**Kick-off: short servo slide for gantry builders**

We need a single-axis linear module: a powered slide that carries a tool along a straight line. Our customers build small gantries for dispensing, camera travel and light pick-and-place. They want a ready-made short axis to which they fit their own servo and switches. Plan for 1,000 a year.

**Duty**
- Stroke: 100 mm.
- Payload: 10 kg, with the axis lying flat.
- Thrust: 100 N continuous at the slide.
- Speed: up to 1 m/s.
- If the servo pushes on at peak torque against either end of travel, nothing may be damaged.

**Customer's servo**
- 60 mm frame, 600 W, 3,000 rpm, 1.9 N m rated and 5.7 N m peak.
- 50 mm pilot, four M5 screws on a 70 mm circle, and a 14 mm shaft 30 mm long.
- Its encoder is the only position feedback.
- Customers must be able to move the motor to the other end of the axis.

**Other interfaces**
- Gantry: from below, with slot-5 nuts measuring 11.5 x 8 mm, in one line along the axis.
- Home and limit switches: these also fit a slot 5. The moving part needs a place for their flag.
- Tool plates: M5 square nuts in two lines 32 mm apart, two M6 screws 40 mm apart along the travel, and a 15 mm centring boss up to 4 mm high.

**Limits, without the motor**
- Envelope: 340 mm long, 85 mm wide, 120 mm high.
- Tool face: at most 90 mm above the mounting face.
- Mass: at most 2.5 kg, because the axis often rides on another one.

**Surroundings and service**
- Indoors and dry, with light dust and an occasional chip. No coolant.
- Wearing parts of the drive must be replaceable with the tool still on the slide.

Processes and suppliers are open.

---

**What the servo can do, and what it can break**

Flat, the 10 kg payload puts only 98 N on the guide. The harder case is the servo at peak torque, three times its rating. Every piece in the drive must survive that, since customers will run into the end of travel while they set up.

**A belt rather than a screw**

A ball screw of 10 mm lead needs 6,000 rpm for 1 m/s, twice the servo's speed. A 20 mm lead just reaches it, with nothing in hand. A toothed belt on a 17-tooth pulley of 5 mm pitch moves 85 mm a turn:

- Speed: 1 m/s is 706 rpm.
- Thrust: the pitch radius is 85 / 2π = 13.53 mm, so 100 N needs 1.35 N m. The rated 1.9 N m gives 140 N.
- Peak: 5.7 N m gives 421 N, which becomes the load case for clamps, shaft and stops.

No gearbox is needed.

**Which way the motor points**

With the pulley axes level, the motor would stick out sideways. Its 60 mm flange, centred 22.5 mm up, would reach 7.5 mm below the mounting face, and its mount would break the 85 mm width. So the pulley axes stand upright and the motor sits on top of one end. The belt's loop lies level inside a 45 x 45 mm aluminium extrusion, and the guide rail lies on top. The carriage is L-shaped and reaches down one side to the belt through a 9 mm slit.

**Fitting the belt and its clamps into 45 mm**

The flanged pulley has to drop in through the upper bearing's 30 mm seat. Its flanges are 29.6 mm across, which just covers the back of the belt at 14.7 mm radius. With 18 teeth the belt's back would stand at 15.5 mm, outside any flange that passes the seat.

With the axes on the centre line, only 5.8 mm would remain between the belt's back and the slit wall, and the clamps need 8.3 mm. Moving both axes 3.5 mm away from the slit gives 9.3 mm. The return run still clears the far wall by 2.3 mm.

**The spindles**

Each pulley, its shaft and two bearings are pressed together on the bench and dropped into the end block. The spindle stands on a ledge under one circlip. The upper bearing is a 6200. The lower one is a 608, because a block screw passes beside it, and the wall between them is only 1 mm even so.

At peak, the drive pulley's tight run carries at most 300 N preload plus 421 N and its slack run at most 300 N, together about 1,020 N. The idler's two runs share one tension, about 440 N at worst, so it sees less. The bearings share this almost equally, some 500 N each, against ratings of 5.1 and 3.3 kN, or about 2.3 and 1.3 kN at a standstill. The C45 drive shaft is weakest at the pulley's keyway. There, 7.7 N m on a 9.5 mm inscribed circle gives about 90 MPa in bending, or 110 with torsion. Doubled for the notch, that is 220, against a yield of some 340 MPa. The coupling is rated 7.4 N m against 5.7.

**Tension at the carriage, not at the idler**

A sliding idler block is the usual way to tension a belt. Here it would take away the solid, dowelled joint between block and extrusion, and make the two ends different. I tension at the carriage instead. Both blocks then bolt up metal to metal, the belt's pull presses them home, and one is the mirror image of the other. Both have the motor mount's holes on top, so the motor and its spindle can change ends.

The belt is an open 650 mm length. Each end lies over six grooves in a steel plate, and a clamp squeezes its back from 1.74 to 1.5 mm. The clamps' T-heads slide in a slot in the belt driver, the block that hangs from the carriage's leg. One clamp is pinned. An M4 screw in a steel end plate pushes the other along, by more than one tooth in all.

**Guide and carriage**

One size 15 rail with a 7.8 kN block carries the load. The low type keeps the tool face down: 45 + 24 + 11 = 80 mm. The rail is pushed against a milled fence on the extrusion, and the carriage has a milled shoulder for the block, so alignment doesn't depend on screw clearance. The carriage's screw heads lie level with the floor of the T-slots, and the square nuts slide over them.

**Ends of travel**

Two polyurethane buffers at each end sit inside the belt channel with a steel stop screw between them. I estimate 440 N/mm for a pair, still to be tested. The 421 N peak then squeezes them by about 1 mm. The steel screw meets the carriage after 2.1 mm, with the guide's seal still 0.55 mm short of the small plates that keep the block on the rail during assembly.

**How the pieces are made**

- **Extrusion, end blocks, carriage, driver, clamps:** extruded 6063-T6, because their sections are constant. Seats, bores, pockets, notches and threads are then machined. Walls and corner radii have to suit the die.
- **Motor flange and coupling housing:** milled from 6061-T6 bar. The flange's pilot, bore and motor holes come from one holding, so they stay concentric.
- **Pulleys:** turned from drawn toothed bar, with turned flanges swaged on.
- **Shafts:** turned from C45, with ground seats.
- **Tooth plates, tension plate, rail stops:** laser-cut. The tooth plates' grooves are then milled.
- **End caps and slot wiper:** moulded, with draft on the caps' walls.
- **Bought:** rail and block, bearings, belt, coupling, buffers, circlips, keys and fasteners.

**Switches and cables**

The far side of the extrusion has a slot 5 for the switches, and the carriage's far skirt has two M3 holes for the flag. Motor and switches stay on the frame, so neither has a cable that flexes with the slide.

**Building it and changing a belt**

Rail, guide block and carriage go on first. The belt is threaded round the drive block while that is loose, and its first end is clamped in the open and slid into the driver. The drive block is bolted on. The second end is clamped with the idler block about 100 mm off the extrusion, then slides in with the block following. The belt is drawn to 300 N, and the motor mount goes on last. All block screws are reached from the outer ends, so a belt change leaves carriage and tool in place.

**Check against the brief**

- **Stroke 100 mm:** met, also with limit switches. The 238 mm extrusion gives 135.3 mm between buffers, so limit switches set 17 mm inside each end leave 101.3 mm between them. A 203 mm extrusion would give 100.3 mm between buffers, and switches only 4 mm inside each end would leave about 92 mm.
- **Payload 10 kg flat:** met on guide load, 98 N against 7.8 kN. The moment isn't shown: at peak torque the belt pulls 57.5 mm below the tool face, which alone gives 24 N m. That and the tool's overhang must be checked against the guide's moment rating.
- **Thrust 100 N:** met, 140 N before friction. A 400 W servo would give only 94 N.
- **Speed 1 m/s:** met, 706 rpm. At peak torque, 10.5 kg gets there in about 13 mm and needs as much to stop, so limit switches 4 mm inside the ends would keep it off the buffers only from up to 0.5 m/s. The 17 mm will do from 1 m/s if switch and servo react within 4 ms, which is still to be checked.
- **Servo pushing at the ends:** met from rest against the buffers by calculation for shaft, bearings and coupling, missed at speed. The belt's 721 N, and the 421 N on its teeth at the pulley, have yet to be compared with its maker's ratings. The belt's hold in its clamps and the buffers' stiffness are to be tested.
- **Motor at either end:** met, though the two spindles have to be swapped as well, with the belt off.
- **Servo, gantry, switch and tool interfaces:** met. Servo: 50 mm pilot, M5 on 70 mm, 14 mm hub. Gantry and switches: slots 5 with 16 x 8.6 mm entries for the nuts. Tool: T-slots 32 mm apart, M6 at 40 mm, a 15 mm bore 4 mm deep.
- **Envelope:** met, 338.5 x 73.5 x 107.5 mm. The motor flange sets the length, as it overhangs its block by 6.5 mm.
- **Tool face:** met, 80 mm.
- **Mass 2.5 kg:** not yet shown, as the estimate of 2.28 kg is only 9% under the limit. To be weighed, and the motor flange lightened if it's over.
- **1,000 a year:** planned for with dies and moulds, but open until their makers have quoted.
- **Drive parts replaceable with the tool on:** met, though both end blocks come off and need free space beyond the ends.
- **Dust and chips:** to be tested. The guide has double end seals, but the slit has no cover strip and is wiped only at the idler end.

Weak spots, all still open:

- The buffers absorb about 1 J, which is 10 kg at 0.43 m/s with the servo off. At peak torque its push takes 0.88 of the 0.97 J, which leaves 0.13 m/s. A crash at full speed goes into the steel stops and may do damage. Longer buffers won't do: with the same end force, 440 x 2.1 = 924 N, they average 462 N, just 41 N above the servo's push, so the slide's 5.3 J would take some 130 mm. Until the limit switches have been tried, the manual must hold the servo to rated torque and 0.2 m/s, which brings the buffers 0.5 J.
- The belt back-drives, and the buffers won't catch a falling load. Upright, even a motor with a brake can't hold it if the belt lets go, so the module is sold for flat use only, and the manual must say so.
- The driver's tongue has 0.06 mm of play between the carriage's ears. The encoder can't see any lost motion there, so it has to be measured, and the buyer asked how much he allows. If it's too much, the tongue must fit closer.

**Crashes at speed**

The model that follows has nothing that takes a full-speed crash without damage. Whether limit switch and servo can prevent one has to be tried before release. If they can't, a stop for the slide's 5.3 J and the servo's push has to be worked out.

design.py (build123d, millimetres) builds the pieces and their assembly, and ends with product, the parts list, where each made piece names the folder of its shop programs. Its other words: bodies: what moves as one, the first standing still; joins: how the copies of a body hold; joints: a tree, each at 0 in the pose drawn; stops: copies that meet at the end of a range; couples: gears, screws, belts and cables; order: each copy with the way it comes from, and how far; show: about six seconds of the product at work; part_of: the larger machine; in_place: wound, tied or threaded where it sits; carries: the load of its use; yearly: how many are made in a year; spec: the ratings, loads, sizes and flows of such a product; drives: what moves each axis; tools: tool points with their payload. Part 1 of 2:

FILE: design.py
"""Timing-belt linear module: 45 x 45 section, 100 mm stroke, mount for a 60 mm servo, sold without motor.

The travel runs along y with the motor mount at +y, and the belt face looks toward +x.
x = 0 is the rail's centre line, in the product and in every made piece that isn't round.
"""
import math

from build123d import *


# ---------------------------------------------------------------- layout
SIDE = 45  # the extrusion's square section
BODY_L = 238  # leaves over 17 of overtravel beyond each end of the stroke, for the limit switches
BLOCK_L = 47
STROKE = 100
CARRIAGE_Y = -20  # where it is drawn; in steps of 5 from here the belt's teeth meet the pulleys' grooves
AXIS_X = -3.5  # both pulley axes
AXIS_Y = (BODY_L + BLOCK_L) / 2
HALF = SIDE / 2  # also the height of the belt's middle
LEAD_IN = 0.3  # at the mouth of holes and bores
EDGE = 0.5  # on the ends of shafts and ribs, and at the mouths of the driver's T-slot
REAM_STOCK, REAM_SHORT = 0.2, 0.6  # a reamer's pilot hole is this much narrower, and deeper
PITCH = {2.5: 0.45, 3: 0.5, 4: 0.7, 5: 0.8, 6: 1.0}  # metric coarse threads
CLEAR = {2.5: 2.7, 3: 3.4, 4: 4.5, 5: 5.5, 6: 6.2}  # their clearance holes; the M6 screw is also a pivot

# ---------------------------------------------------------------- belt and pulleys: HTD 5M
BELT_PITCH, BELT_W = 5, 15
BELT_BACK, BELT_LAND = 1.17, 0.57  # back outside, and land inside, the pitch line
BELT_TOOTH_D, BELT_TOOTH_H = 3.05, 2.06
BELT_GAP = BELT_PITCH  # between the two ends
TEETH = 17
LEAD = TEETH * BELT_PITCH  # travel for one turn
PITCH_R = LEAD / (2 * math.pi)
PULLEY_R = PITCH_R - BELT_LAND
LAND_X = AXIS_X + PULLEY_R  # the toothed side of the working run
PULLEY_FACE, PULLEY_L = 16.4, 19.8
GROOVE_D, GROOVE_DEPTH, TIP_R = 3.3, 2.15, 0.45  # the section of drawn pulley bar
GROOVE_R = PULLEY_R - GROOVE_DEPTH + GROOVE_D / 2
HUB_D, SWAGE_D = 20, 21  # the flange's seat, and its rim once swaged over
RIM_D, RIM_T, RIM_TAPER, RIM_PLAY = 29.6, 1.2, 0.4, 0.06  # the flanges pass through the upper bearing's seat

# ---------------------------------------------------------------- spindles: shaft, pulley and two bearings, pressed together and dropped into a block
BEARING_BORE, BEARING_D, BEARING_W, BEARING_CORNER = 10, 30, 9, 0.6  # the upper bearing, 6200-2RS
BEARING_INNER_D, BEARING_SEAL_D, BEARING_SEAL_T, BEARING_RECESS = 16.4, 25.6, 0.9, 0.3
LOWER_BORE, LOWER_D, LOWER_W, LOWER_CORNER = 8, 22, 7, 0.3  # the lower one, 608-2RS, leaves room for a block screw beside it
LOWER_INNER_D, LOWER_SEAL_D = 12.1, 19.2
LOWER_Z, LEDGE_D = -12, 19  # its inner face, and the hole in the ledge that it stands on
LEDGE_Z = LOWER_Z - LOWER_W
CLIP_T, CLIP_B, CLIP_LUG, CLIP_EYE, CLIP_GAP = 1.2, 3, 4.8, 2, 9  # DIN 472 30 x 1.2
CLIP_GROOVE_D, CLIP_GROOVE_W, CLIP_EDGE = 31.4, 1.3, 2.1  # DIN 472 groove
CLIP_TURN = 200  # where its eyes lie
CLIP_Z = HALF - CLIP_EDGE - CLIP_GROOVE_W  # the clip's inner face, from the block's middle; the groove leaves the spindle 0.1 of end play
BEARING_Z = CLIP_Z - BEARING_W  # the upper bearing's inner face
SEAT_D, SEAT_GRIP = 12, 0.035  # the pulley is pressed on, H7/s6: 10 N m at the least grip, against 5.7 at the servo's peak
COLLAR_D, COLLAR_T, COLLAR_ROOM = 14.8, 1.8, 15.2  # stops the pulley, in whose hub it lies, and the 6200, which asks for 14.2
COLLAR_Z = BEARING_Z - COLLAR_T
JOURNAL_D, LOWER_JOURNAL_D = BEARING_BORE + 0.009, LOWER_BORE + 0.009  # m5: the belt's pull walks round the inner rings
STUB_D = BEARING_BORE - 0.015  # takes the coupling
RELIEF_W, RELIEF_DEPTH = 1.3, 0.3  # beside each ground seat
PULLEY_KEY = (4, 12, 2.5, 1.8)  # DIN 6885 A, in the drive shaft: width, length, depth in shaft, depth in hub
STUB_KEY = (3, 8, 1.8, 1.4)

# ---------------------------------------------------------------- extrusion
WALL, CORNER_R = 2, 3
MARK_AT, MARK_W, MARK_DEPTH = 17.5, 1.4, 1  # the fine grooves beside each corner
SLOT_W, SLOT_LIP, SLOT_ROOM, SLOT_DEPTH = 5.2, 1.8, 11.5, 6.3  # profile slot 5, above and below
SENSOR_Z, SENSOR_ROOM = 15.3, 8.6  # a narrower slot 5 in the far side takes the home and limit switches
ENTRY_Y, ENTRY_L, ENTRY_R = 85, 16, 2  # slot nuts 11.5 x 8 drop into the base slot and the sensor slot here
SLIT_W = 9  # the opening of the belt channel
CHANNEL_X, CHANNEL_H = 5, 29.4  # its floor and height
THROAT_X, THROAT_H = 15, 27  # it is lower from here to the slit, between two screw ports
RETURN_X, RETURN_H = -13, 19  # the hollow of the return run
CORE_H = 15  # the hollow between the two runs
PORT_X, PORT_Z, PORT_THREAD = 17.75, 17.5, 14  # M4, for the pulley blocks
PORTS = [(PORT_X, PORT_Z), (PORT_X, -PORT_Z), (-PORT_X, -PORT_Z)]  # outside the pulley and its bearings
DOWELS = [(0, -11.5), (0, 11.5)]
DOWEL_D, DOWEL_L, DOWEL_PORT_D = 4, 10, 3.5
DOWEL_PLAY, DOWEL_GRIP = 0.03, 0.02  # a dowel slips into one hole and is pressed into the other
FENCE_W, FENCE_H = 2.5, 2  # the milled lip that the rail's far side is pushed against
DIE_R = 0.5  # least radius of an extruded corner

# ---------------------------------------------------------------- guide: size 15, low type
RAIL_W, RAIL_H, RAIL_L = 15, 12.5, 231
RAIL_WAIST, RAIL_FOOT, RAIL_HEAD, TRACK_R = 11.4, 3.2, 4.6, 1.4
RAIL_HOLES = [60 * (k - 1.5) for k in range(4)]  # the standard pitch of a size 15 rail
RAIL_SINK_D, RAIL_SINK, PLUG_T = 7.5, 5.3, 1.1
GUIDE_W, GUIDE_H, GUIDE_GAP, GUIDE_PLAY = 34, 24, 4.5, 0.15
GUIDE_BODY_L, GUIDE_CAP_L, GUIDE_SEAL_T = 39.8, 6.5, 4  # double seals
GUIDE_L = GUIDE_BODY_L + 2 * (GUIDE_CAP_L + GUIDE_SEAL_T)
GUIDE_HOLES, GUIDE_THREAD = 26, 6  # four M4 on this square
SEAL_SCREWS, SEAL_SCREW_L, SEAL_SINK = [(-12.5, 13), (12.5, 13)], 14, 1.7  # M3
NIPPLE_Z, NIPPLE_THREAD = 18.5, 8  # M4
STOP_W, STOP_L, STOP_T, STOP_R, STOP_HOLE_X = 13.4, 4.8, 1.21, 1.5, 4.2
STOP_THREAD = 3.5  # ends in the rail's head, above the lower ball tracks
STOP_SCREW = 2.5  # two in each of the plates at the rail's ends
STOP_Y = 103.1  # they keep the block on the rail during assembly; in use the hard stops hold its seals 0.55 short of them
STOP_SCREWS = [(x, y) for y in (-STOP_Y, STOP_Y) for x in (-STOP_HOLE_X, STOP_HOLE_X)]

# ---------------------------------------------------------------- pulley block and its cap
LIP_X, LIP_DROP, BLOCK_CHAMFER = 30, 1.7, 1
BAY_X, BAY_H = 21, 24  # the channel between the two lips
POCKET_X, POCKET_H, POCKET_R, POCKET_WALL = (-20.5, 13.5), 23, 5, 7.5  # round the pulley
WINDOWS, WINDOW_H, WINDOW_R = [(-19.4, -13.2), (6.2, 12.4)], 20, 2.5  # for the two runs: 1 clear of a belt that runs against a flange
BLOCK_SINK_D, BLOCK_SINK = 7.5, 4.5  # for the heads of its three screws, in the outer end
MOUNT_HOLES = [(x, side * y) for x, y in ((-11, 19), (10.5, 16.5)) for side in (-1, 1)]  # M4
MOUNT_THREAD = 8.5
CAP_T, CAP_L, CAP_WALL, CAP_PLAY, CAP_DRAFT = 3, 24, 2.2, 0.2, 0.6
CAP_RIB_H, CAP_RIB_W = 1.5, 1.5  # locates it in the pocket
CAP_SCREWS, CAP_THREAD = [(17.25, -6.5), (17.25, 6.5)], 8.5  # M3

# ---------------------------------------------------------------- end stops, inside the belt channel
# Two buffers at each end give 440 N/mm. They hold the servo's peak of 420 N at 1 mm, and take 1 J (10 kg at 0.43 m/s) before the steel stop between them is met.
BUFFER_X, BUFFER_Z, BUFFER_D, BUFFER_L, BUFFER_BASE = 16.3, 8.6, 8, 13, 5
BUFFER_STUD, BUFFER_THREAD = 6, 7.5  # M3
BUFFER_SQUEEZE = 2.1
HARD_STOP_H, HARD_STOP_THREAD = BUFFER_L - BUFFER_SQUEEZE, 8.5  # an M4 screw, set by gauge and locked by a nut

# ---------------------------------------------------------------- motor mount
HOUSING_H, HOUSING_BEVEL, HOUSING_BORE = 42.5, 5, 32
HOUSING_FLOOR, HOUSING_NECK_D = 4, 24
SPIGOT_D, SPIGOT_H = BEARING_D - 0.04, 1.8  # enters the bearing bore
SINK_D = 8  # for an M4 head
HOUSING_SEAT = 33  # height of its screws' heads
ACCESS_W, ACCESS_H, ACCESS_Z = 6, 10, 10.5
FLANGE_W, FLANGE_T, FLANGE_R = 60, 20, 4
PILOT_D, PILOT_DEPTH, MOTOR_PCD, MOTOR_THREAD = 50, 4, 70, 12  # 60 mm servo face: 50 H7 pilot, four M5 on 70
FLANGE_SCREWS = [(AXIS_X, -19), (AXIS_X + 19, 0), (AXIS_X, 19)]
FLANGE_SEAT, FLANGE_THREAD = 12, 10
FLANGE_PINS, PIN_D, PIN_L = [(-18.5, 13), (18, -7)], 3, 8
COUPLING_D, COUPLING_L, COUPLING_HUB, COUPLING_Z = 30, 35, 11, 7.5  # jaw coupling, over the housing's foot: a 30 mm servo shaft enters it by 10
STUB_L = HALF - CLIP_Z + COUPLING_Z + COUPLING_HUB  # fills the lower hub
STUB_KEY_Z = CLIP_Z + STUB_L - COUPLING_HUB / 2
MOTOR_SHAFT_D, JAW_R, JAW_GAP, COUPLING_SLIT = 14, 8, 1.5, 1.2
PINCH_X, PINCH_Y = 2.5, 10.5  # the head of a hub's clamp screw
ACCESS = [(-PINCH_Y, ACCESS_Z), (PINCH_Y, ACCESS_Z + COUPLING_L - COUPLING_HUB)]

# ---------------------------------------------------------------- carriage; heights from its seat on the guide block
SEAT_Z = SIDE + GUIDE_H
CARRIAGE_L, TABLE_W, TABLE_T = 64, 49, 11
SKIRT_X, SKIRT_Z = 17.5, -13
DATUM_H = 3  # the milled shoulder that the guide block's far side is pushed against
FLAG_HOLES = [(y, -8) for y in (-10, 10)]  # M3, through the far skirt, for the flag that trips the switches
LEG_X, LEG_TOP, EAR_Z = (24, 40), -3.5, -22.5
TEE_X, TEE_W, TEE_LIP, TEE_ROOM, TEE_DEPTH = 16, 5.5, 2, 8.6, 6.3  # for M5 nuts, DIN 557
CENTRING_D, CENTRING_DEPTH, TOOL_HOLES = 15, 4, 40
TABLE_SINK = TEE_DEPTH + 2.2  # the button heads lie flush with the T-slots' floor, and nuts slide over them
NOTCH_W, NOTCH_Z, FORK_LEAD = 34, -6.5, 0.8  # the ears and the driver's tongue are chamfered by the last
PIVOT_X, PIVOT_Z, PIVOT_SINK_D, PIVOT_SINK = 32.5, -15.5, 11, 6.5
SPY_X, SPY_D = 33.5, 8.5  # reaches the pivot's lock screw

# ---------------------------------------------------------------- belt driver and clamps; heights from the belt's middle
RISE = SEAT_Z - HALF
DRIVER_GAP, DRIVER_FOOT = 2, -7.5
SHOULDER_Z, TONGUE_Z = RISE + EAR_Z - DRIVER_GAP, RISE + NOTCH_Z - DRIVER_GAP
TONGUE_W = NOTCH_W - 0.06
TONGUE_STEP, TONGUE_STEP_L, TONGUE_RAMP, TONGUE_R = 1.5, 2, 1.5, 3.5  # its sides bear on the ears only behind this step
FLAG_Z, FLAG_W, FLAG_DEPTH = 7.5, 4, 0.8  # the shallow groove along the outer face
LOCK_Y, LOCK_L = 24.5, 6  # M4 set screws: the one toward the drive locks the tension clamp, the other pins the fixed clamp
PEG_L, PEG_D, PEG_DEPTH = 10, 4.2, 4  # that longer screw, and the hole in the fixed clamp that it bottoms in
WAY_X, WAY_W, WAY_ROOM = (26, 32.5), 6.4, 10  # the T-slot that the clamps slide in
WAY_MIDDLE = sum(WAY_X) / 2
WAY_PLAY, HEAD_H, NECK_H = 0.1, 9.6, 5.6  # slot and T-heads are milled to this play, so that the belt can't cock a clamp
HEAD_X = WAY_X[1] - WAY_PLAY  # the outer face of a clamp's T-head
WAY_PIN_Y, WAY_PIN_L = -4, 18  # a dowel across the T-slot: the fixed clamp stops on it, and it takes that clamp's buffer blows
ANCHOR_T, ANCHOR_X, ANCHOR_NECK, ANCHOR_R = 6.35, 35, 7, 1.8  # the tension plate, on the driver's end toward the drive
ANCHOR_SCREWS, ANCHOR_THREAD = [(30, 9.5), (30, 17.5)], 9  # M4
STRIKE_X, STRIKE_Y = 12.4, CARRIAGE_L / 2 + ANCHOR_T  # tension plate and fixed clamp meet the buffers here, whatever the take-up
FREE_TRAVEL = BODY_L / 2 - BUFFER_L - STRIKE_Y  # from mid-stroke to a buffer
GRIP_TEETH, PLATE_T, PLATE_R, TOOTH_SLOT_W, TOOTH_SLOT_R = 6, 3.42, 1.5, 3.2, 0.76
PLATE_L = GRIP_TEETH * BELT_PITCH
PLATE_Y = (PLATE_L / 2, -BELT_GAP - PLATE_L / 2)  # the middles of the tooth plates, tension end first
TENSION_Y, TENSION_HEAD = (0, PLATE_L), (2, PLATE_L)  # the tension clamp and its T-head: from here it goes 2 back and 3.5 on, over a tooth in all
FIXED_Y, FIXED_HEAD = (-STRIKE_Y, -BELT_GAP), (-29, WAY_PIN_Y - DOWEL_D / 2)  # the fixed clamp and its T-head
TENSION_L = 16  # the M4 set screw in the tension plate, which pushes the tension clamp along
CLAMP_H, BACK_X, BACK_H = 28, 19.5, 25  # a clamp's foot, and the body behind it
CLAMP_SCREWS = [(y, z) for y in (-10, 10) for z in (-11, 11)]  # M3, from a tooth plate's middle
SEAT_X, SEAT_W = LAND_X + 3, 6.2  # the notches that their heads lie in
GRIP_W, GRIP_DEPTH = 16, 1.5  # the belt's bed: its back, 1.74 thick, is squeezed to this when the plate seats on the foot, metal on metal
WIPER_X, WIPER_H, WIPER_T, WIPER_PLUG = (20.5, 33), 11.5, 1.2, 2.5
WIPER_FIT, WIPER_GRIP = 0.1, 0.35  # the soft plug is over size by this much a side, and its four ribs by more
WIPER_RIB_R, WIPER_RIBS = 0.8, 2.5
WIPER_TONGUE = SLIT_W - 1


# ================================================================ features
UP = (Align.CENTER, Align.CENTER, Align.MIN)
DOWN = (Align.CENTER, Align.CENTER, Align.MAX)


def clear_hole(d, depth):
    """A plain hole with its lead-in, at the open locations."""
    Cylinder(d / 2, depth, align=DOWN, mode=Mode.SUBTRACT)
    Cone(d / 2, d / 2 + LEAD_IN, LEAD_IN, align=DOWN, mode=Mode.SUBTRACT)


def core_depth(size, thread):
    """A blind tapped hole is drilled three pitches deeper than its thread."""
    return thread + 3 * PITCH[size]


def tapped_hole(size, thread):
    clear_hole(size, thread)
    Hole((size - PITCH[size]) / 2, core_depth(size, thread))


def reamed_hole(d, depth):
    """Blind: a dowel stops on the ledge that the reamer leaves."""
    clear_hole(d, depth)
    Hole((d - REAM_STOCK) / 2, depth + REAM_SHORT)


def on_face(at, way):
    """A place on a face whose outward normal is way."""
    return Location(Plane(origin=at, z_dir=way))


def box_sketch(x, z):
    """A rectangle from x[0] to x[1] and z[0] to z[1], in the open sketch's coordinates."""
    with BuildSketch(mode=Mode.PRIVATE) as shape:
        with Locations((sum(x) / 2, sum(z) / 2)):
            Rectangle(abs(x[1] - x[0]), abs(z[1] - z[0]))
    return shape.sketch


def both(size):
    return -size / 2, size / 2


# ================================================================ frame
def slot_sketch(room):
    """A slot 5 that opens toward +Y, in a face at Y = 0."""
    with BuildSketch(mode=Mode.PRIVATE) as slot:
        add(box_sketch(both(SLOT_W), (-SLOT_LIP, 0)))
        add(box_sketch(both(room), (-SLOT_DEPTH, -SLOT_LIP)))
    return slot.sketch


def extrusion_section(stock=0.0):
    """stock: left on the rail's fence, to be milled straight."""
    inner, rib, fence = HALF - WALL, SLOT_ROOM / 2 + WALL, -RAIL_W / 2
    corner = PORT_X - 2 - WALL  # the solid corners round the ports and the sensor slot begin here
    with BuildSketch() as section:
        Rectangle(SIDE, SIDE)
        add(box_sketch((CHANNEL_X, THROAT_X), both(CHANNEL_H)), mode=Mode.SUBTRACT)
        add(box_sketch((THROAT_X, inner), both(THROAT_H)), mode=Mode.SUBTRACT)
        add(box_sketch((inner, HALF), both(SLIT_W)), mode=Mode.SUBTRACT)
        add(box_sketch((-inner, RETURN_X), both(RETURN_H)), mode=Mode.SUBTRACT)
        add(box_sketch((RETURN_X + WALL, CHANNEL_X - WALL), both(CORE_H)), mode=Mode.SUBTRACT)
        with PolarLocations(HALF, 2, 90):
            add(slot_sketch(SLOT_ROOM), rotation=-90, mode=Mode.SUBTRACT)
        with Locations((-HALF, SENSOR_Z)):
            add(slot_sketch(SENSOR_ROOM), rotation=90, mode=Mode.SUBTRACT)
        for side in (-1, 1):
            add(box_sketch((rib, corner), (side * (CHANNEL_H / 2 + WALL), side * inner)), mode=Mode.SUBTRACT)
            add(box_sketch((-corner, -rib), (side * (RETURN_H / 2 + WALL), side * inner)), mode=Mode.SUBTRACT)
        fillet(section.vertices().filter_by(lambda v: abs(v.X) + abs(v.Y) < SIDE - 1), DIE_R)
        fillet(section.vertices().filter_by(lambda v: abs(v.X) + abs(v.Y) > SIDE - 1), CORNER_R)
        with Locations((0, HALF)):
            Polygon((fence - FENCE_W, 0), (fence + stock, 0), (fence + stock, FENCE_H - EDGE - stock), (fence - EDGE, FENCE_H), (fence - FENCE_W, FENCE_H), align=None)
        fillet(section.vertices().filter_by(lambda v: abs(v.X - fence + FENCE_W) < 0.01 and v.Y > inner), DIE_R)
        marks = [Rot(0, 0, turn) * Pos(HALF, at) for turn in range(0, 360, 90) for at in (-MARK_AT, MARK_AT) if (turn, at) != (180, -MARK_AT)]  # none in the sensor slot
        with Locations(*marks):
            SlotOverall(2 * MARK_DEPTH, MARK_W, mode=Mode.SUBTRACT)
        with Locations(*PORTS):
            Circle((4 - PITCH[4]) / 2, mode=Mode.SUBTRACT)
        with Locations(*DOWELS):
            Circle(DOWEL_PORT_D / 2, mode=Mode.SUBTRACT)
    return section.sketch


def make_extrusion():
    with BuildPart() as body:
        extrude(Plane.XZ * extrusion_section(), BODY_L / 2, both=True)
        with BuildSketch(Plane((0, ENTRY_Y, -HALF), (0, 1, 0), (0, 0, -1)), Plane((-HALF, ENTRY_Y, SENSOR_Z), (0, 1, 0), (-1, 0, 0))):  # the nuts' entries
            RectangleRounded(ENTRY_L, SENSOR_ROOM, ENTRY_R)
        extrude(amount=-SLOT_LIP - DIE_R, mode=Mode.SUBTRACT)
        for end in (-1, 1):
            with Locations(*[on_face((x, end * BODY_L / 2, z), (0, end, 0)) for x, z in PORTS]):
                clear_hole(4, PORT_THREAD)
            with Locations(*[on_face((x, end * BODY_L / 2, z), (0, end, 0)) for x, z in DOWELS]):
                reamed_hole(DOWEL_D + DOWEL_PLAY, DOWEL_L / 2 + 1)
    return body.part


def block_section():
    with BuildSketch() as section:
        with BuildLine():
            Polyline((-HALF, 0), (-HALF, HALF - BLOCK_CHAMFER), (BLOCK_CHAMFER - HALF, HALF), (HALF, HALF), (LIP_X, HALF - LIP_DROP),
                     (LIP_X, BAY_H / 2), (BAY_X, BAY_H / 2), (BAY_X, 0))
            mirror(about=Plane.XZ)
        make_face()
        fillet(section.vertices().group_by(Axis.X)[-1], DIE_R)
    return section.sketch


def make_pulley_block():
    """The drive end's. The pulley axis is at y = 0, the extrusion at -y; the belt's pull presses it home."""
    end = BLOCK_L / 2
    with BuildPart() as block:
        extrude(Plane.XZ * block_section(), end, both=True)
        with BuildSketch(Plane.XZ.offset(-end)):  # the cap's rebate
            Rectangle(2 * LIP_X, BAY_H)
        extrude(amount=CAP_T, mode=Mode.SUBTRACT)
        with BuildSketch(Plane.XZ.offset(-end)):  # the pulley's pocket
            with Locations((sum(POCKET_X) / 2, 0)):
                RectangleRounded(POCKET_X[1] - POCKET_X[0], POCKET_H, POCKET_R)
        extrude(amount=BLOCK_L - POCKET_WALL, mode=Mode.SUBTRACT)
        with BuildSketch(Plane.XZ.offset(end)):
            for x0, x1 in WINDOWS:
                with Locations(((x0 + x1) / 2, 0)):
                    RectangleRounded(x1 - x0, WINDOW_H, WINDOW_R)
        extrude(amount=-POCKET_WALL, mode=Mode.SUBTRACT)
        with Locations(*[on_face((x, end, z), (0, 1, 0)) for x, z in PORTS]):
            clear_hole(BLOCK_SINK_D, BLOCK_SINK)
            Hole(CLEAR[4] / 2)
        with Locations(*[on_face((x, -end, z), (0, -1, 0)) for x, z in DOWELS]):
            reamed_hole(DOWEL_D - DOWEL_GRIP, DOWEL_L / 2)
        with Locations(on_face((BUFFER_X, -end, 0), (0, -1, 0))):
            tapped_hole(4, HARD_STOP_THREAD)
        with Locations(*[on_face((BUFFER_X, -end, z), (0, -1, 0)) for z in (-BUFFER_Z, BUFFER_Z)]):
            tapped_hole(3, BUFFER_THREAD)
        with Locations(*[on_face((x, end - CAP_T, z), (0, 1, 0)) for x, z in CAP_SCREWS]):
            tapped_hole(3, CAP_THREAD)
        with Locations((AXIS_X, 0, HALF)):  # upper bearing seat, 30 H7
            clear_hole(BEARING_D, HALF)
        with Locations((AXIS_X, 0, CLIP_Z)):  # DIN 472 groove
            Cylinder(CLIP_GROOVE_D / 2, CLIP_GROOVE_W, align=UP, mode=Mode.SUBTRACT)
        with Locations((AXIS_X, 0, -POCKET_H / 2)):  # lower bearing seat, 22 H7; the spindle is pushed out through the hole in its ledge
            clear_hole(LOWER_D, -POCKET_H / 2 - LEDGE_Z)
            Hole(LEDGE_D / 2)
        with Locations(*[(x, y, HALF) for x, y in MOUNT_HOLES]):
            tapped_hole(4, MOUNT_THREAD)
    return block.part


def make_idler_pulley_block():
    drive_end = make_pulley_block()
    with BuildPart() as block:
        mirror(drive_end, about=Plane.XZ)
    return block.part


def cap_core():
    # The hollow in the cap's side pad, under a lip of the block
    x, y = (BAY_X + CAP_PLAY + CAP_RIB_W, LIP_X - CAP_WALL), (BLOCK_L / 2 - CAP_L + CAP_WALL, BLOCK_L / 2 - CAP_WALL)
    with BuildPart() as core:
        with BuildSketch(Plane.XY.offset(BAY_H / 2)) as mouth:
            add(box_sketch(x, y))
            fillet(mouth.vertices(), 1)
        extrude(amount=CAP_WALL - BAY_H, taper=CAP_DRAFT)
        fillet(core.faces().sort_by(Axis.Z)[0].edges(), 0.6)
    return core.part


def make_end_cap():
    """Closes the pulley's pocket and wraps round into the channel; in the block's coordinates."""
    end, high = BLOCK_L / 2, BAY_H - 2 * CAP_PLAY
    with BuildPart() as cap:
        with BuildSketch(Plane.XZ.offset(-end)):
            add(box_sketch((-HALF, LIP_X), both(high)))
        extrude(amount=CAP_T, taper=CAP_DRAFT)
        with BuildSketch(Plane.XZ.offset(-end)):
            add(box_sketch((BAY_X + CAP_PLAY, LIP_X), both(high)))
        extrude(amount=CAP_L, taper=CAP_DRAFT)
        with BuildSketch(Plane.XZ.offset(CAP_T - end)):
            with Locations((sum(POCKET_X) / 2, 0)):
                for inset, mode in ((CAP_PLAY, Mode.ADD), (CAP_PLAY + CAP_RIB_W, Mode.SUBTRACT)):
                    RectangleRounded(POCKET_X[1] - POCKET_X[0] - 2 * inset, POCKET_H - 2 * inset, POCKET_R - inset, mode=mode)
        extrude(amount=CAP_RIB_H)
        chamfer(cap.faces().filter_by(Plane.XZ).filter_by_position(Axis.Y, end - CAP_T - CAP_RIB_H - 0.01, end - CAP_T - CAP_RIB_H + 0.01)[0].outer_wire().edges(), EDGE)
        add(cap_core(), mode=Mode.SUBTRACT)
        with Locations(*[on_face((x, end, z), (0, 1, 0)) for x, z in CAP_SCREWS]):
            CounterSinkHole(CLEAR[3] / 2, CSK_HEAD_D / 2, CAP_T, 90)
    return cap.part


def make_coupling_housing():
    with BuildPart() as housing:
        Box(SIDE, SIDE, HOUSING_H, align=UP)
        chamfer(housing.edges().filter_by(Axis.Z), HOUSING_BEVEL)
        with Locations((AXIS_X, 0, 0)):
            Cylinder(SPIGOT_D / 2, SPIGOT_H, align=DOWN)
        chamfer(housing.faces().sort_by(Axis.Z)[0].edges(), LEAD_IN)
        with Locations((AXIS_X, 0, HOUSING_H)):
            clear_hole(HOUSING_BORE, HOUSING_H - HOUSING_FLOOR)
            Hole(HOUSING_NECK_D / 2)
        with Locations(*[(x, y, HOUSING_H) for x, y in MOUNT_HOLES]):
            CounterBoreHole(CLEAR[4] / 2, SINK_D / 2, HOUSING_H - HOUSING_SEAT)
        with Locations((MOUNT_HOLES[0][0], 0, HOUSING_SEAT)):  # the wall is thin here: these two heads lie in an open slot
            Box(SINK_D, SIDE, HOUSING_H, align=UP, mode=Mode.SUBTRACT)
        with Locations(*[(x, y, HOUSING_H) for x, y in FLANGE_SCREWS]):
            tapped_hole(4, FLANGE_THREAD)
        with Locations(*[(x, y, HOUSING_H) for x, y in FLANGE_PINS]):
            reamed_hole(PIN_D - DOWEL_GRIP, PIN_L / 2)
        with BuildSketch(Plane.YZ.offset(HALF)):  # a hexagon key reaches the coupling's screws here
            with Locations(*ACCESS):
                SlotOverall(ACCESS_H, ACCESS_W, rotation=90)
        extrude(amount=-HALF, mode=Mode.SUBTRACT)
    return housing.part


def make_motor_flange():
    with BuildPart() as flange:
        with BuildSketch():
            with Locations((AXIS_X, 0)):
                RectangleRounded(FLANGE_W, FLANGE_W, FLANGE_R)
        extrude(amount=FLANGE_T)
        chamfer(flange.edges().filter_by(Plane.XY), LEAD_IN)
        with Locations((AXIS_X, 0, FLANGE_T)):
            clear_hole(PILOT_D, PILOT_DEPTH)
            Hole(HOUSING_BORE / 2)
            with PolarLocations(MOTOR_PCD / 2, 4, 45):
                tapped_hole(5, MOTOR_THREAD)
        with Locations(*[(x, y, FLANGE_T) for x, y in FLANGE_SCREWS]):
            CounterBoreHole(CLEAR[4] / 2, SINK_D / 2, FLANGE_T - FLANGE_SEAT)
        with Locations(*[on_face((x, y, 0), (0, 0, -1)) for x, y in FLANGE_PINS]):
            reamed_hole(PIN_D + DOWEL_PLAY, PIN_L / 2 + 1)
    return flange.part


def make_stop_plate():
    with BuildPart() as plate:
        with BuildSketch():
            RectangleRounded(STOP_W, STOP_L, STOP_R)
            with GridLocations(2 * STOP_HOLE_X, 0, 2, 1):
                Circle(CLEAR[STOP_SCREW] / 2, mode=Mode.SUBTRACT)
        extrude(amount=STOP_T)
    return plate.part


# ================================================================ carriage
def carriage_section(stock=0.0):
    """stock: left on the seat and its shoulder, to be milled."""
    edge, datum = TABLE_W / 2, stock - GUIDE_W / 2
    with BuildSketch() as section:
        with BuildLine():
            Polyline((-edge, SKIRT_Z), (-edge, TABLE_T), (edge, TABLE_T), (LEG_X[1], LEG_TOP), (LEG_X[1], EAR_Z), (LEG_X[0], EAR_Z), (LEG_X[0], SKIRT_Z),
                     (SKIRT_X, SKIRT_Z), (SKIRT_X, -stock), (datum, -stock), (datum, stock - DATUM_H), (-SKIRT_X, GUIDE_W / 2 - SKIRT_X - DATUM_H),
                     (-SKIRT_X, SKIRT_Z), close=True)
        make_face()
        with Locations((-TEE_X, TABLE_T), (TEE_X, TABLE_T)):
            add(box_sketch(both(TEE_W), (-TEE_LIP, 0)), mode=Mode.SUBTRACT)
            add(box_sketch(both(TEE_ROOM), (-TEE_DEPTH, -TEE_LIP)), mode=Mode.SUBTRACT)
        fillet(section.vertices().filter_by(lambda v: abs(v.X) > SKIRT_X + 0.01 or not SKIRT_Z + 0.01 < v.Y < 0.01), DIE_R)
    return section.sketch


def make_carriage():
    end, ear = CARRIAGE_L / 2, NOTCH_W / 2
    with BuildPart() as carriage:
        extrude(Plane.XZ * carriage_section(), end, both=True)
        with BuildSketch(Plane.YZ.offset(LEG_X[1])):  # leaves two ears for the driver's tongue
            Polygon((0, EAR_Z), (ear + FORK_LEAD, EAR_Z), (ear, EAR_Z + FORK_LEAD), (ear, NOTCH_Z), (0, NOTCH_Z), align=None)
            mirror(about=Plane.YZ)
        extrude(amount=LEG_X[1], dir=(-1, 0, 0), mode=Mode.SUBTRACT)
        with Locations(*[on_face((-TABLE_W / 2, y, z), (-1, 0, 0)) for y, z in FLAG_HOLES]):
            clear_hole(3, TABLE_W / 2 - SKIRT_X)
        with Locations((0, 0, TABLE_T)):
            clear_hole(CENTRING_D, CENTRING_DEPTH)
            with GridLocations(GUIDE_HOLES, GUIDE_HOLES, 2, 2):
                CounterBoreHole(CLEAR[4] / 2, SINK_D / 2, TABLE_SINK, TABLE_T)
            with GridLocations(0, TOOL_HOLES, 1, 2):
                clear_hole(6, TABLE_T)
        with Locations((SPY_X, 0, TABLE_T)):
            Hole(SPY_D / 2)
        with Locations(on_face((PIVOT_X, -end, PIVOT_Z), (0, -1, 0))):
            clear_hole(PIVOT_SINK_D, PIVOT_SINK)
            Hole(CLEAR[6] / 2, end)
        with Locations(on_face((PIVOT_X, end, PIVOT_Z), (0, 1, 0))):
            clear_hole(6, end)
    return carriage.part


def driver_section(stock=0.0):
    """stock: left in the T-slot, to be milled."""
    with BuildSketch() as section:
        add(box_sketch(LEG_X, (DRIVER_FOOT, TONGUE_Z)))
        add(box_sketch((LEG_X[0], WAY_MIDDLE), both(WAY_W)), mode=Mode.SUBTRACT)
        add(box_sketch((WAY_X[0] + stock, WAY_X[1] - stock), both(WAY_ROOM - 2 * stock)), mode=Mode.SUBTRACT)
        fillet(section.vertices().filter_by(lambda v: stock or not LEG_X[0] + 0.01 < v.X < LEG_X[1] - 0.01), DIE_R)
        with Locations((LEG_X[1], FLAG_Z)):
            RectangleRounded(2 * FLAG_DEPTH, FLAG_W, DIE_R, mode=Mode.SUBTRACT)
    return section.sketch


def tongue_side():
    """One side of the tongue from above, from the inner face outward."""
    y, step = TONGUE_W / 2, LEG_X[1] - TONGUE_STEP_L
    return [(LEG_X[0], y), (step - TONGUE_RAMP, y), (step, y - TONGUE_STEP), (LEG_X[1], y - TONGUE_STEP)]


def make_belt_driver():
    end = CARRIAGE_L / 2
    with BuildPart() as driver:
        extrude(Plane.XZ * driver_section(), end, both=True)
        with BuildSketch(Plane.XY.offset(SHOULDER_Z)) as shoulders:
            with BuildLine():
                Polyline(*tongue_side(), (LEG_X[1], end), (LEG_X[0], end), close=True)
            make_face()
            fillet(shoulders.vertices().group_by(Axis.X)[2], TONGUE_R)
            mirror(about=Plane.XZ)
        extrude(amount=TONGUE_Z, dir=(0, 0, 1), mode=Mode.SUBTRACT)
        with BuildSketch(Plane.YZ.offset(LEG_X[0])):  # the tongue's lead-in
            with Locations(*[(y, TONGUE_Z) for y in both(TONGUE_W)]):
                RegularPolygon(FORK_LEAD, 4)
        extrude(amount=LEG_X[1] - LEG_X[0], mode=Mode.SUBTRACT)
        for side in (-1, 1):  # the T-slot's lead-ins
            for x, wide, high in ((WAY_MIDDLE, WAY_X[1] - WAY_X[0], WAY_ROOM), (LEG_X[0], WAY_W, WAY_W)):
                with BuildSketch(Plane((x, side * end, 0), (1, 0, 0), (0, side, 0))):
                    RectangleRounded(wide + 2 * EDGE, high + 2 * EDGE, 2 * EDGE)
                extrude(amount=-EDGE, taper=45, mode=Mode.SUBTRACT)
        with Locations(on_face((WAY_MIDDLE, WAY_PIN_Y, DRIVER_FOOT), (0, 0, -1))):
            reamed_hole(DOWEL_D - DOWEL_GRIP, WAY_PIN_L)
        with Locations(*[on_face((x, end, z), (0, 1, 0)) for x, z in ANCHOR_SCREWS]):
            tapped_hole(4, ANCHOR_THREAD)
        with Locations(on_face((PIVOT_X, -TONGUE_W / 2, RISE + PIVOT_Z), (0, -1, 0))):
            clear_hole(CLEAR[6], TONGUE_W)
        with Locations((PIVOT_X, 0, TONGUE_Z)):
            clear_hole(4, TONGUE_Z - RISE - PIVOT_Z)
        with Locations(*[on_face((LEG_X[1], y, 0), (1, 0, 0)) for y in (-LOCK_Y, LOCK_Y)]):
            clear_hole(4, LEG_X[1] - WAY_X[1])
    return driver.part


def clamp_section(stock=0.0):
    """stock: left on the T-head's crown and shoulders, to be milled."""
    with BuildSketch() as section:
        add(box_sketch((LAND_X, SEAT_X), both(CLAMP_H)))
        add(box_sketch((LAND_X, BACK_X), both(BACK_H)))
        add(box_sketch((LAND_X, WAY_MIDDLE), both(NECK_H)))
        add(box_sketch((WAY_X[0] - stock, HEAD_X + stock), both(HEAD_H)))
        add(box_sketch((LAND_X, LAND_X + GRIP_DEPTH), both(GRIP_W)), mode=Mode.SUBTRACT)
        fillet(section.vertices().filter_by(lambda v: stock or v.X < LEG_X[0]), DIE_R)
    return section.sketch


def clamp_blank(body, head, plate_y):
    """In the driver's coordinates: body and T-head each run from one y to another."""
    screws = [(plate_y + y, z) for y, z in CLAMP_SCREWS]
    with BuildPart() as clamp:
        extrude(Plane.XZ.offset(-body[1]) * clamp_section(), body[1] - body[0])
        with BuildSketch():
            add(box_sketch((BACK_X, HEAD_X), body))
            add(box_sketch((BACK_X, HEAD_X), head), mode=Mode.SUBTRACT)
        extrude(amount=CLAMP_H / 2, both=True, mode=Mode.SUBTRACT)
        with BuildSketch(Plane.YZ.offset(BACK_X)):
            with Locations(*[(y, math.copysign(abs(z) + SEAT_W / 2, z)) for y, z in screws]):
                SlotCenterToCenter(SEAT_W, SEAT_W, rotation=90)
        extrude(amount=SEAT_X - BACK_X, mode=Mode.SUBTRACT)
        with Locations(*[on_face((SEAT_X, y, z), (1, 0, 0)) for y, z in screws]):
            Hole(CLEAR[3] / 2, SEAT_X - LAND_X)
    return clamp.part


def make_fixed_clamp():
    with BuildPart() as clamp:
        add(clamp_blank(FIXED_Y, FIXED_HEAD, PLATE_Y[1]))
        with Locations(on_face((HEAD_X, -LOCK_Y, 0), (1, 0, 0))):
            clear_hole(PEG_D, PEG_DEPTH)
    return clamp.part


def make_tension_clamp():
    return clamp_blank(TENSION_Y, TENSION_HEAD, PLATE_Y[0])


def make_tooth_plate():
    """Lies against the belt's teeth."""
    with BuildPart() as grooves:
        with BuildSketch(Plane.YZ.offset(LAND_X)):
            with GridLocations(BELT_PITCH, 0, GRIP_TEETH, 1):
                SlotCenterToCenter(BELT_W, TOOTH_SLOT_W, rotation=90)
        extrude(amount=-GROOVE_DEPTH)
        fillet(grooves.edges().group_by(Axis.X)[0], TOOTH_SLOT_R)
    with BuildPart() as plate:
        with BuildSketch(Plane.YZ.offset(LAND_X)):
            RectangleRounded(PLATE_L, CLAMP_H, PLATE_R)
        extrude(amount=-PLATE_T)
        add(grooves.part, mode=Mode.SUBTRACT)
        with Locations(*[on_face((LAND_X, y, z), (1, 0, 0)) for y, z in CLAMP_SCREWS]):
            clear_hole(3, PLATE_T)
    return plate.part


def anchor_corners():
    """The tension plate's outline in x and z, clockwise from its top."""
    upper = [(LEG_X[0], ANCHOR_NECK / 2), (BACK_X, ANCHOR_NECK / 2), (BACK_X, BACK_H / 2), (STRIKE_X, BACK_H / 2)]
    return [(ANCHOR_X, SHOULDER_Z), (ANCHOR_X, DRIVER_FOOT), (LEG_X[0], DRIVER_FOOT), *[(x, -z) for x, z in upper], *upper[::-1], (LEG_X[0], SHOULDER_Z)]


def make_tension_plate():
    """Carries the tension screw, and reaches through the slit to meet the buffers; its face at y = 0 lies on the driver."""
    with BuildPart() as plate:
        with BuildSketch(Plane.XZ) as outline:
            Polygon(*anchor_corners()[::-1], align=None)
            fillet(outline.vertices(), ANCHOR_R)
        extrude(amount=-ANCHOR_T)
        with Locations(*[on_face((x, ANCHOR_T, z), (0, 1, 0)) for x, z in ANCHOR_SCREWS]):
            Hole(CLEAR[4] / 2)
        with Locations(on_face((WAY_MIDDLE, ANCHOR_T, 0), (0, 1, 0))):
            clear_hole(4, ANCHOR_T)
    return plate.part


def make_slot_wiper():
    """Plugs the driver's T-slot at y = 0 and pushes chips out of the slit of the belt channel."""
    wide, high = WAY_X[1] - WAY_X[0] + 2 * WIPER_FIT, WAY_ROOM + 2 * WIPER_FIT
    with BuildPart() as ribs:
        with BuildSketch(Plane.XZ):
            with Locations((WAY_MIDDLE, 0)):
                with GridLocations(WIPER_RIBS, WAY_ROOM + 2 * (WIPER_GRIP - WIPER_RIB_R), 2, 2):
                    Circle(WIPER_RIB_R)
        extrude(amount=WIPER_PLUG - LEAD_IN)
        chamfer(ribs.edges().group_by(Axis.Y)[0], EDGE)
    with BuildPart() as wiper:
        with BuildSketch(Plane.XZ) as blade:
            add(box_sketch((LEG_X[0], WIPER_X[1]), both(WIPER_H)))
            add(box_sketch((WIPER_X[0], LEG_X[0]), both(WIPER_TONGUE)))
            fillet(blade.vertices(), 0.8)
        extrude(amount=-WIPER_T)
        with BuildSketch(Plane.XZ):
            with Locations((WAY_MIDDLE, 0)):
                RectangleRounded(wide, high, 1)
                RectangleRounded(wide - 2 * WIPER_T, high - 2 * WIPER_T, 0.5, mode=Mode.SUBTRACT)
        extrude(amount=WIPER_PLUG)
        chamfer(wiper.faces().sort_by(Axis.Y)[0].outer_wire().edges(), LEAD_IN)
        add(ribs.part)
    return wiper.part


# ================================================================ drive
def pulley_section():
    with BuildSketch() as section:
        Circle(PULLEY_R)
        with PolarLocations(GROOVE_R, TEETH):
            Circle(GROOVE_D / 2, mode=Mode.SUBTRACT)
        fillet(section.vertices().filter_by(lambda v: math.hypot(v.X, v.Y) > GROOVE_R), TIP_R)
    return section.sketch


def pulley_body(hub_l):
    """The toothed wheel before its flanges go on; the keyway points to +y."""
    width, _, _, deep = PULLEY_KEY
    with BuildPart() as pulley:
        extrude(pulley_section(), PULLEY_FACE / 2, both=True)
        Cylinder(HUB_D / 2, hub_l)
        with Locations((0, 0, COLLAR_Z)):
            Cylinder(COLLAR_ROOM / 2, hub_l, align=UP, mode=Mode.SUBTRACT)
        with Locations((0, 0, COLLAR_Z), on_face((0, 0, -hub_l / 2), (0, 0, -1))):
            clear_hole(SEAT_D, hub_l / 2)
        Box(width, SEAT_D / 2 + deep, hub_l, align=(Align.CENTER, Align.MIN, Align.CENTER), mode=Mode.SUBTRACT)
    return pulley.part


def make_pulley():
    with BuildPart() as pulley:
        add(pulley_body(PULLEY_L))
        with BuildSketch(Plane.XY.offset(PULLEY_L / 2), Plane.YX.offset(PULLEY_L / 2)):  # the hub's rims, swaged over the flanges
            Circle(SWAGE_D / 2)
            Circle(HUB_D / 2, mode=Mode.SUBTRACT)
        extrude(amount=PULLEY_FACE / 2 + RIM_T - PULLEY_L / 2)
    return pulley.part


def make_pulley_flange():
    """The side at z = 0 lies on the teeth, and falls away beyond them to lead the belt in."""
    bore = (HUB_D + RIM_PLAY) / 2
    with BuildPart() as flange:
        with BuildSketch(Plane.XZ):
            Polygon((bore, 0), (PULLEY_R, 0), (RIM_D / 2, RIM_TAPER), (RIM_D / 2, RIM_T), (bore, RIM_T), align=None)
        revolve(axis=Axis.Z)
    return flange.part


def shaft_outline(stub):
    """Radius and height, from the lower end up: journal, pulley seat, collar, journal and stub."""
    lower, seat, collar, journal = LOWER_JOURNAL_D / 2, (SEAT_D + SEAT_GRIP) / 2, COLLAR_D / 2, JOURNAL_D / 2

    def relief(r, shoulder):
        return [(r, shoulder - RELIEF_W), (r - RELIEF_DEPTH, shoulder - RELIEF_W), (r - RELIEF_DEPTH, shoulder)]

    points = [(0, LEDGE_Z), (lower - EDGE, LEDGE_Z), (lower, LEDGE_Z + EDGE), *relief(lower, LOWER_Z),
              (seat - EDGE, LOWER_Z), (seat, LOWER_Z + EDGE), *relief(seat, COLLAR_Z), (collar, COLLAR_Z), (collar, BEARING_Z),
              (journal - RELIEF_DEPTH, BEARING_Z), (journal - RELIEF_DEPTH, BEARING_Z + RELIEF_W), (journal, BEARING_Z + RELIEF_W)]
    if stub:
        points += [(journal, CLIP_Z), (STUB_D / 2, CLIP_Z + EDGE)]
    last, top = points[-1][0], CLIP_Z + stub
    return points + [(last, top - EDGE), (last - EDGE, top), (0, top)]


def shaft(stub):
    keys = [(PULLEY_KEY, SEAT_D, 0), (STUB_KEY, BEARING_BORE, STUB_KEY_Z)] * bool(stub)  # the idler carries no torque
    with BuildPart() as part:
        with BuildSketch(Plane.XZ):
            Polygon(*shaft_outline(stub), align=None)
        revolve(axis=Axis.Z)
        for (width, length, deep, _), d, z in keys:
            with BuildSketch(Plane.XZ.offset(deep - d / 2)):
                with Locations((0, z)):
                    SlotOverall(length, width, rotation=90)
            extrude(amount=-deep, mode=Mode.SUBTRACT)
    return part.part


def make_drive_shaft():
    return shaft(STUB_L)


def make_idler_shaft():
    return shaft(0)


# ================================================================ bought: belt, bearings, coupling
def belt_point(s, r):
    """The point s along the pitch line from the middle of the working run toward the drive, r from the line between the axes."""
    wrap = math.pi * PITCH_R
    turns, s = divmod(s + AXIS_Y, 2 * AXIS_Y + wrap)
    angle = max(s - 2 * AXIS_Y, 0) / PITCH_R
    side = -1 if turns % 2 else 1
    return side * r * math.cos(angle), side * (min(s - AXIS_Y, AXIS_Y) + r * math.sin(angle))


def make_belt():
    # An open length from the roll. The gap between its clamped ends travels with the carriage, and is drawn closed
    count = round((4 * AXIS_Y + LEAD - BELT_GAP) / BELT_PITCH)
    first = CARRIAGE_Y + TENSION_Y[0] + BELT_PITCH / 2
    with BuildPart() as belt:
        with BuildSketch():
            SlotCenterToCenter(2 * AXIS_Y, 2 * (PITCH_R + BELT_BACK), rotation=90)
            SlotCenterToCenter(2 * AXIS_Y, 2 * PULLEY_R, rotation=90, mode=Mode.SUBTRACT)
            with Locations(*[belt_point(first + k * BELT_PITCH, PULLEY_R - BELT_TOOTH_H + BELT_TOOTH_D / 2) for k in range(count)]):
                Circle(BELT_TOOTH_D / 2)
        extrude(amount=BELT_W / 2, both=True)
    return belt.part


def ring(bore, outside, high, bore_edge=0.0, outside_edge=0.0):
    with BuildPart() as part:
        Cylinder(outside / 2, high, align=UP)
        Hole(bore / 2)
        for d, edge in ((bore, bore_edge), (outside, outside_edge)):
            if edge:
                chamfer(part.edges().filter_by(GeomType.CIRCLE).filter_by(lambda e: abs(e.radius - d / 2) < 0.01), edge)
    return part.part


def make_bearing_outer():
    return ring(BEARING_SEAL_D, BEARING_D, BEARING_W, BEARING_RECESS, BEARING_CORNER)


def make_bearing_inner():
    return ring(BEARING_BORE, BEARING_INNER_D, BEARING_W, BEARING_CORNER, BEARING_RECESS)


def make_bearing_seal():
    return ring(BEARING_INNER_D + 0.1, BEARING_SEAL_D, BEARING_SEAL_T)


def make_lower_bearing_outer():
    return ring(LOWER_SEAL_D, LOWER_D, LOWER_W, outside_edge=LOWER_CORNER)


def make_lower_bearing_inner():
    return ring(LOWER_BORE, LOWER_INNER_D, LOWER_W, bore_edge=LOWER_CORNER)


def make_lower_bearing_seal():
    return ring(LOWER_INNER_D + 0.1, LOWER_SEAL_D, BEARING_SEAL_T)


def make_circlip():
    outer = CLIP_GROOVE_D / 2
    reach, across = outer - CLIP_LUG + CLIP_EYE, CLIP_GAP / 2 + CLIP_EYE
    turn = math.asin(across / reach)
    with BuildPart() as clip:
        with BuildSketch():
            Circle(outer)
            with Locations((0, -0.2 * CLIP_B)):  # it thins toward its lugs
                Circle(outer - 0.8 * CLIP_B, mode=Mode.SUBTRACT)
            Rectangle(2 * across, 2 * outer, align=(Align.CENTER, Align.MAX), mode=Mode.SUBTRACT)
            with Locations(*[(side * across, -reach * math.cos(turn)) for side in (-1, 1)]):
                Circle(CLIP_EYE * 1.2)
                Circle(CLIP_EYE / 2, mode=Mode.SUBTRACT)
        extrude(amount=CLIP_T)
    return clip.part


def key(size):
    """Lies in a keyway whose floor is at y = 0."""
    width, length = size[:2]
    with BuildPart() as part:
        with BuildSketch(Plane.XZ):
            SlotOverall(length, width, rotation=90)
        extrude(amount=-width)
        chamfer(part.edges().filter_by(Plane.XZ), 0.2)
    return part.part


def make_pulley_key():
    return key(PULLEY_KEY)


def make_stub_key():
    return key(STUB_KEY)


def sectors(count, start):
    """Jaws or spider legs, 30 degrees wide."""
    with BuildSketch() as shape:
        with PolarLocations(0, count, start):
            Polygon((0, 0), (COUPLING_D, -COUPLING_D * math.tan(math.radians(15))), (COUPLING_D, COUPLING_D * math.tan(math.radians(15))), align=None)
        Circle(COUPLING_D / 2, mode=Mode.INTERSECT)
    return shape.sketch


def coupling_hub(bore, keyed):
    with BuildPart() as hub:
        Cylinder(COUPLING_D / 2, COUPLING_HUB, align=UP)
        chamfer(hub.faces().sort_by(Axis.Z)[0].edges(), EDGE)
        with BuildSketch(Plane.XY.offset(COUPLING_HUB)):
            add(sectors(3, 90))
            Circle(JAW_R, mode=Mode.SUBTRACT)
        extrude(amount=COUPLING_L - 2 * COUPLING_HUB - JAW_GAP)
        with Locations(on_face((0, 0, 0), (0, 0, -1))):
            clear_hole(bore, COUPLING_HUB)
        Box(COUPLING_SLIT, COUPLING_D, COUPLING_HUB, align=(Align.CENTER, Align.MAX, Align.MIN), mode=Mode.SUBTRACT)
        if keyed:
            Box(STUB_KEY[0], bore / 2 + STUB_KEY[3], COUPLING_HUB, align=(Align.CENTER, Align.MIN, Align.MIN), mode=Mode.SUBTRACT)
        with Locations(on_face((PINCH_X, -PINCH_Y, COUPLING_HUB / 2), (1, 0, 0))):
            Cylinder(RAIL_SINK_D / 2, COUPLING_D, align=UP, mode=Mode.SUBTRACT)
            Hole(CLEAR[4] / 2, PINCH_X)
            Hole(2)
    return hub.part


def make_shaft_hub():
    return coupling_hub(BEARING_BORE, True)


def make_motor_hub():
    return coupling_hub(MOTOR_SHAFT_D, False)


def make_spider():
    with BuildPart() as spider:
        with BuildSketch():
            add(sectors(6, 0))
            Circle(JAW_R)
            Circle(JAW_R / 2, mode=Mode.SUBTRACT)
        extrude(amount=COUPLING_L / 2 - COUPLING_HUB, both=True)
    return spider.part

# ================================================================ bought: guide
def rail_section(play=0.0):
    """Four ball tracks: two at the top corners and two under the head."""
    half, waist, under = RAIL_W / 2 + play, RAIL_WAIST / 2 + play, RAIL_H - RAIL_HEAD - play
    with BuildSketch() as section:
        with BuildLine():
            Polyline((0, 0), (half, 0), (half, RAIL_FOOT), (waist, RAIL_FOOT + half - waist), (waist, under - TRACK_R))
            RadiusArc((waist, under - TRACK_R), (waist + TRACK_R, under), TRACK_R)
            Polyline((waist + TRACK_R, under), (half, under), (half, RAIL_H + play - TRACK_R))
            RadiusArc((half, RAIL_H + play - TRACK_R), (half - TRACK_R, RAIL_H + play), TRACK_R)
            Line((half - TRACK_R, RAIL_H + play), (0, RAIL_H + play))
            mirror(about=Plane.YZ)
        make_face()
    return section.sketch


def make_rail():
    with BuildPart() as rail:
        extrude(Plane.XZ * rail_section(), RAIL_L / 2, both=True)
        with Locations(*[(0, y, RAIL_H) for y in RAIL_HOLES]):
            CounterBoreHole(CLEAR[4] / 2, RAIL_SINK_D / 2, RAIL_SINK)
        with Locations(*[(x, y, RAIL_H) for x, y in STOP_SCREWS]):
            Hole(STOP_SCREW / 2, STOP_THREAD)
    return rail.part


def guide_slice(inset, y0, y1):
    """A length of the guide block that straddles the rail."""
    with BuildPart() as part:
        with BuildSketch(Plane.XZ.offset(-y1)) as outline:
            add(box_sketch(both(GUIDE_W - inset), (GUIDE_GAP, GUIDE_H - 2 * inset)))
            chamfer(outline.vertices(), 0.5 + inset)
            add(rail_section(GUIDE_PLAY), mode=Mode.SUBTRACT)
        extrude(amount=y1 - y0)
    return part.part


def make_guide_block():
    with BuildPart() as block:
        add(guide_slice(0, *both(GUIDE_BODY_L)))
        with Locations((0, 0, GUIDE_H)):
            Box(GUIDE_HOLES - 10, GUIDE_BODY_L, 0.6, mode=Mode.SUBTRACT)  # relief between the two ground pads
            with GridLocations(GUIDE_HOLES, GUIDE_HOLES, 2, 2):
                Hole(2, GUIDE_THREAD)
        with Locations(*[on_face((x, y, z), (0, 1, 0)) for x, z in SEAL_SCREWS for y in both(GUIDE_BODY_L)]):
            Hole(1.5, GUIDE_THREAD)
    return block.part


def guide_end(inset, y0, y1):
    """An end cap or a seal, with the holes for its two screws and the grease port."""
    with BuildPart() as part:
        add(guide_slice(inset, y0, y1))
        with Locations(*[on_face((x, GUIDE_L / 2, z), (0, 1, 0)) for x, z in SEAL_SCREWS]):
            CounterBoreHole(CLEAR[3] / 2, 2.9, SEAL_SINK, GUIDE_L / 2)
        with Locations(on_face((0, GUIDE_L / 2, NIPPLE_Z), (0, 1, 0))):
            Hole(2, NIPPLE_THREAD + 1)
    return part.part


def make_guide_end_cap():
    return guide_end(0.4, GUIDE_BODY_L / 2, GUIDE_L / 2 - GUIDE_SEAL_T)


def make_guide_seal():
    return guide_end(0.6, GUIDE_L / 2 - GUIDE_SEAL_T, GUIDE_L / 2)


def make_grease_nipple():
    with BuildPart() as nipple:
        with BuildSketch():
            RegularPolygon(3, 6, major_radius=False)
        extrude(amount=1.5)
        Cylinder(2, NIPPLE_THREAD, align=DOWN)
        Cylinder(1.3, 3.5, align=UP)
        with Locations((0, 0, 3.9)):
            Sphere(1.8)
    return nipple.part


def make_rail_plug():
    with BuildPart() as plug:
        Cylinder(RAIL_SINK_D / 2 + 0.02, PLUG_T, align=DOWN)  # 7.65 across as sold, and drawn as pressed in
        chamfer(plug.faces().sort_by(Axis.Z)[0].edges(), 0.2)
    return plug.part


def make_slot_nut():
    """Slot 5, M4: the shoulders that bear on the lips lie on z = 0."""
    with BuildPart() as nut:
        with BuildSketch(Plane.XZ.offset(4)) as section:
            add(box_sketch(both(8), (-3.7, 0)))
            chamfer(section.vertices().group_by(Axis.Y)[0], 1.3)
            add(box_sketch(both(4.8), (0, 0.8)))
        extrude(amount=-11.5)
        with Locations((0, 5.9, SLOT_LIP - SLOT_DEPTH + 1)):
            Sphere(1)  # the sprung ball
        Hole(2)
    return nut.part


def make_buffer_stud():
    with BuildPart() as stud:
        Cylinder(1.5, BUFFER_STUD, align=DOWN)
        chamfer(stud.faces().sort_by(Axis.Z)[0].edges(), LEAD_IN)
        Cylinder(BUFFER_D / 2, BUFFER_BASE, align=UP)
    return stud.part


def make_buffer():
    with BuildPart() as pad:
        with Locations((0, 0, BUFFER_BASE)):
            Cylinder(BUFFER_D / 2, BUFFER_L - BUFFER_BASE, align=UP)
        fillet(pad.faces().sort_by(Axis.Z)[-1].edges(), 1)
    return pad.part


# ================================================================ bought: screws and pins
CAP_HEAD = {4: (7, 3), 6: (10, 5)}  # ISO 4762: head, key
BUTTON_HEAD = {2.5: (4.7, 1.4, 1.5), 3: (5.7, 1.65, 2), 4: (7.6, 2.2, 2.5)}  # ISO 7380: head, its height, key
CSK_HEAD_D = 6.72  # ISO 10642 M3
NUT_W, NUT_H = 7, 3.2  # ISO 4032 M4


def screw(size, length, head, key_size):
    """head: radius and height of its outline, from the shank to the top's rim."""
    tip, top = 0.12 * size, head[-1][1]
    with BuildPart() as part:
        with BuildSketch(Plane.XZ):
            Polygon((0, -length), (size / 2 - tip, -length), (size / 2, tip - length), *head, (0, top), align=None)
        revolve(axis=Axis.Z)
        with BuildSketch(Plane.XY.offset(top)):
            RegularPolygon(key_size / 2, 6, major_radius=False)
        extrude(amount=-0.65 * key_size, mode=Mode.SUBTRACT)
    return part.part


def cap_screw(size, length):
    d, key_size = CAP_HEAD[size]
    return screw(size, length, [(size / 2, 0), (d / 2, 0), (d / 2, 0.9 * size), (0.45 * d, size)], key_size)


def button_screw(size, length):
    d, high, key_size = BUTTON_HEAD[size]
    with BuildPart() as part:
        add(screw(size, length, [(size / 2, 0), (d / 2, 0), (d / 2, high)], key_size))
        radius = ((d / 2) ** 2 - (0.6 * key_size) ** 2 + (0.85 * high) ** 2) / (1.7 * high)
        with BuildSketch(Plane.XZ):  # what the dome leaves off
            with BuildLine():
                RadiusArc((0.6 * key_size, high), (d / 2, 0.15 * high), radius)
                Polyline((d / 2, 0.15 * high), (d, 0.15 * high), (d, high), (0.6 * key_size, high))
            make_face()
        revolve(axis=Axis.Z, mode=Mode.SUBTRACT)
    return part.part


def set_screw(size, length):
    return screw(size, length, [(size / 2, 0)], size / 2)


def dowel(d, length):
    with BuildPart() as pin:
        Cylinder(d / 2, length, align=UP)
        chamfer(pin.edges().filter_by(GeomType.CIRCLE), d / 10)
    return pin.part


def make_rail_screw():
    return cap_screw(4, 12)


def make_stop_screw():
    return button_screw(STOP_SCREW, 4)


def make_seal_screw():
    return button_screw(3, SEAL_SCREW_L)


def make_port_plug():
    return set_screw(4, NIPPLE_THREAD)


def make_block_screw():
    return cap_screw(4, 55)


def make_cap_screw():
    return screw(3, 10, [(1.5, 1.5 - CSK_HEAD_D / 2), (CSK_HEAD_D / 2, 0)], 2)


def make_housing_screw():
    return cap_screw(4, 40)


def make_flange_screw():
    return cap_screw(4, 20)


def make_coupling_screw():
    return cap_screw(4, 10)


def make_carriage_screw():
    return button_screw(4, 8)


def make_pivot_screw():
    return cap_screw(6, 55)


def make_pivot_lock_screw():
    return set_screw(4, 4)


def make_clamp_screw():
    return button_screw(3, 6)
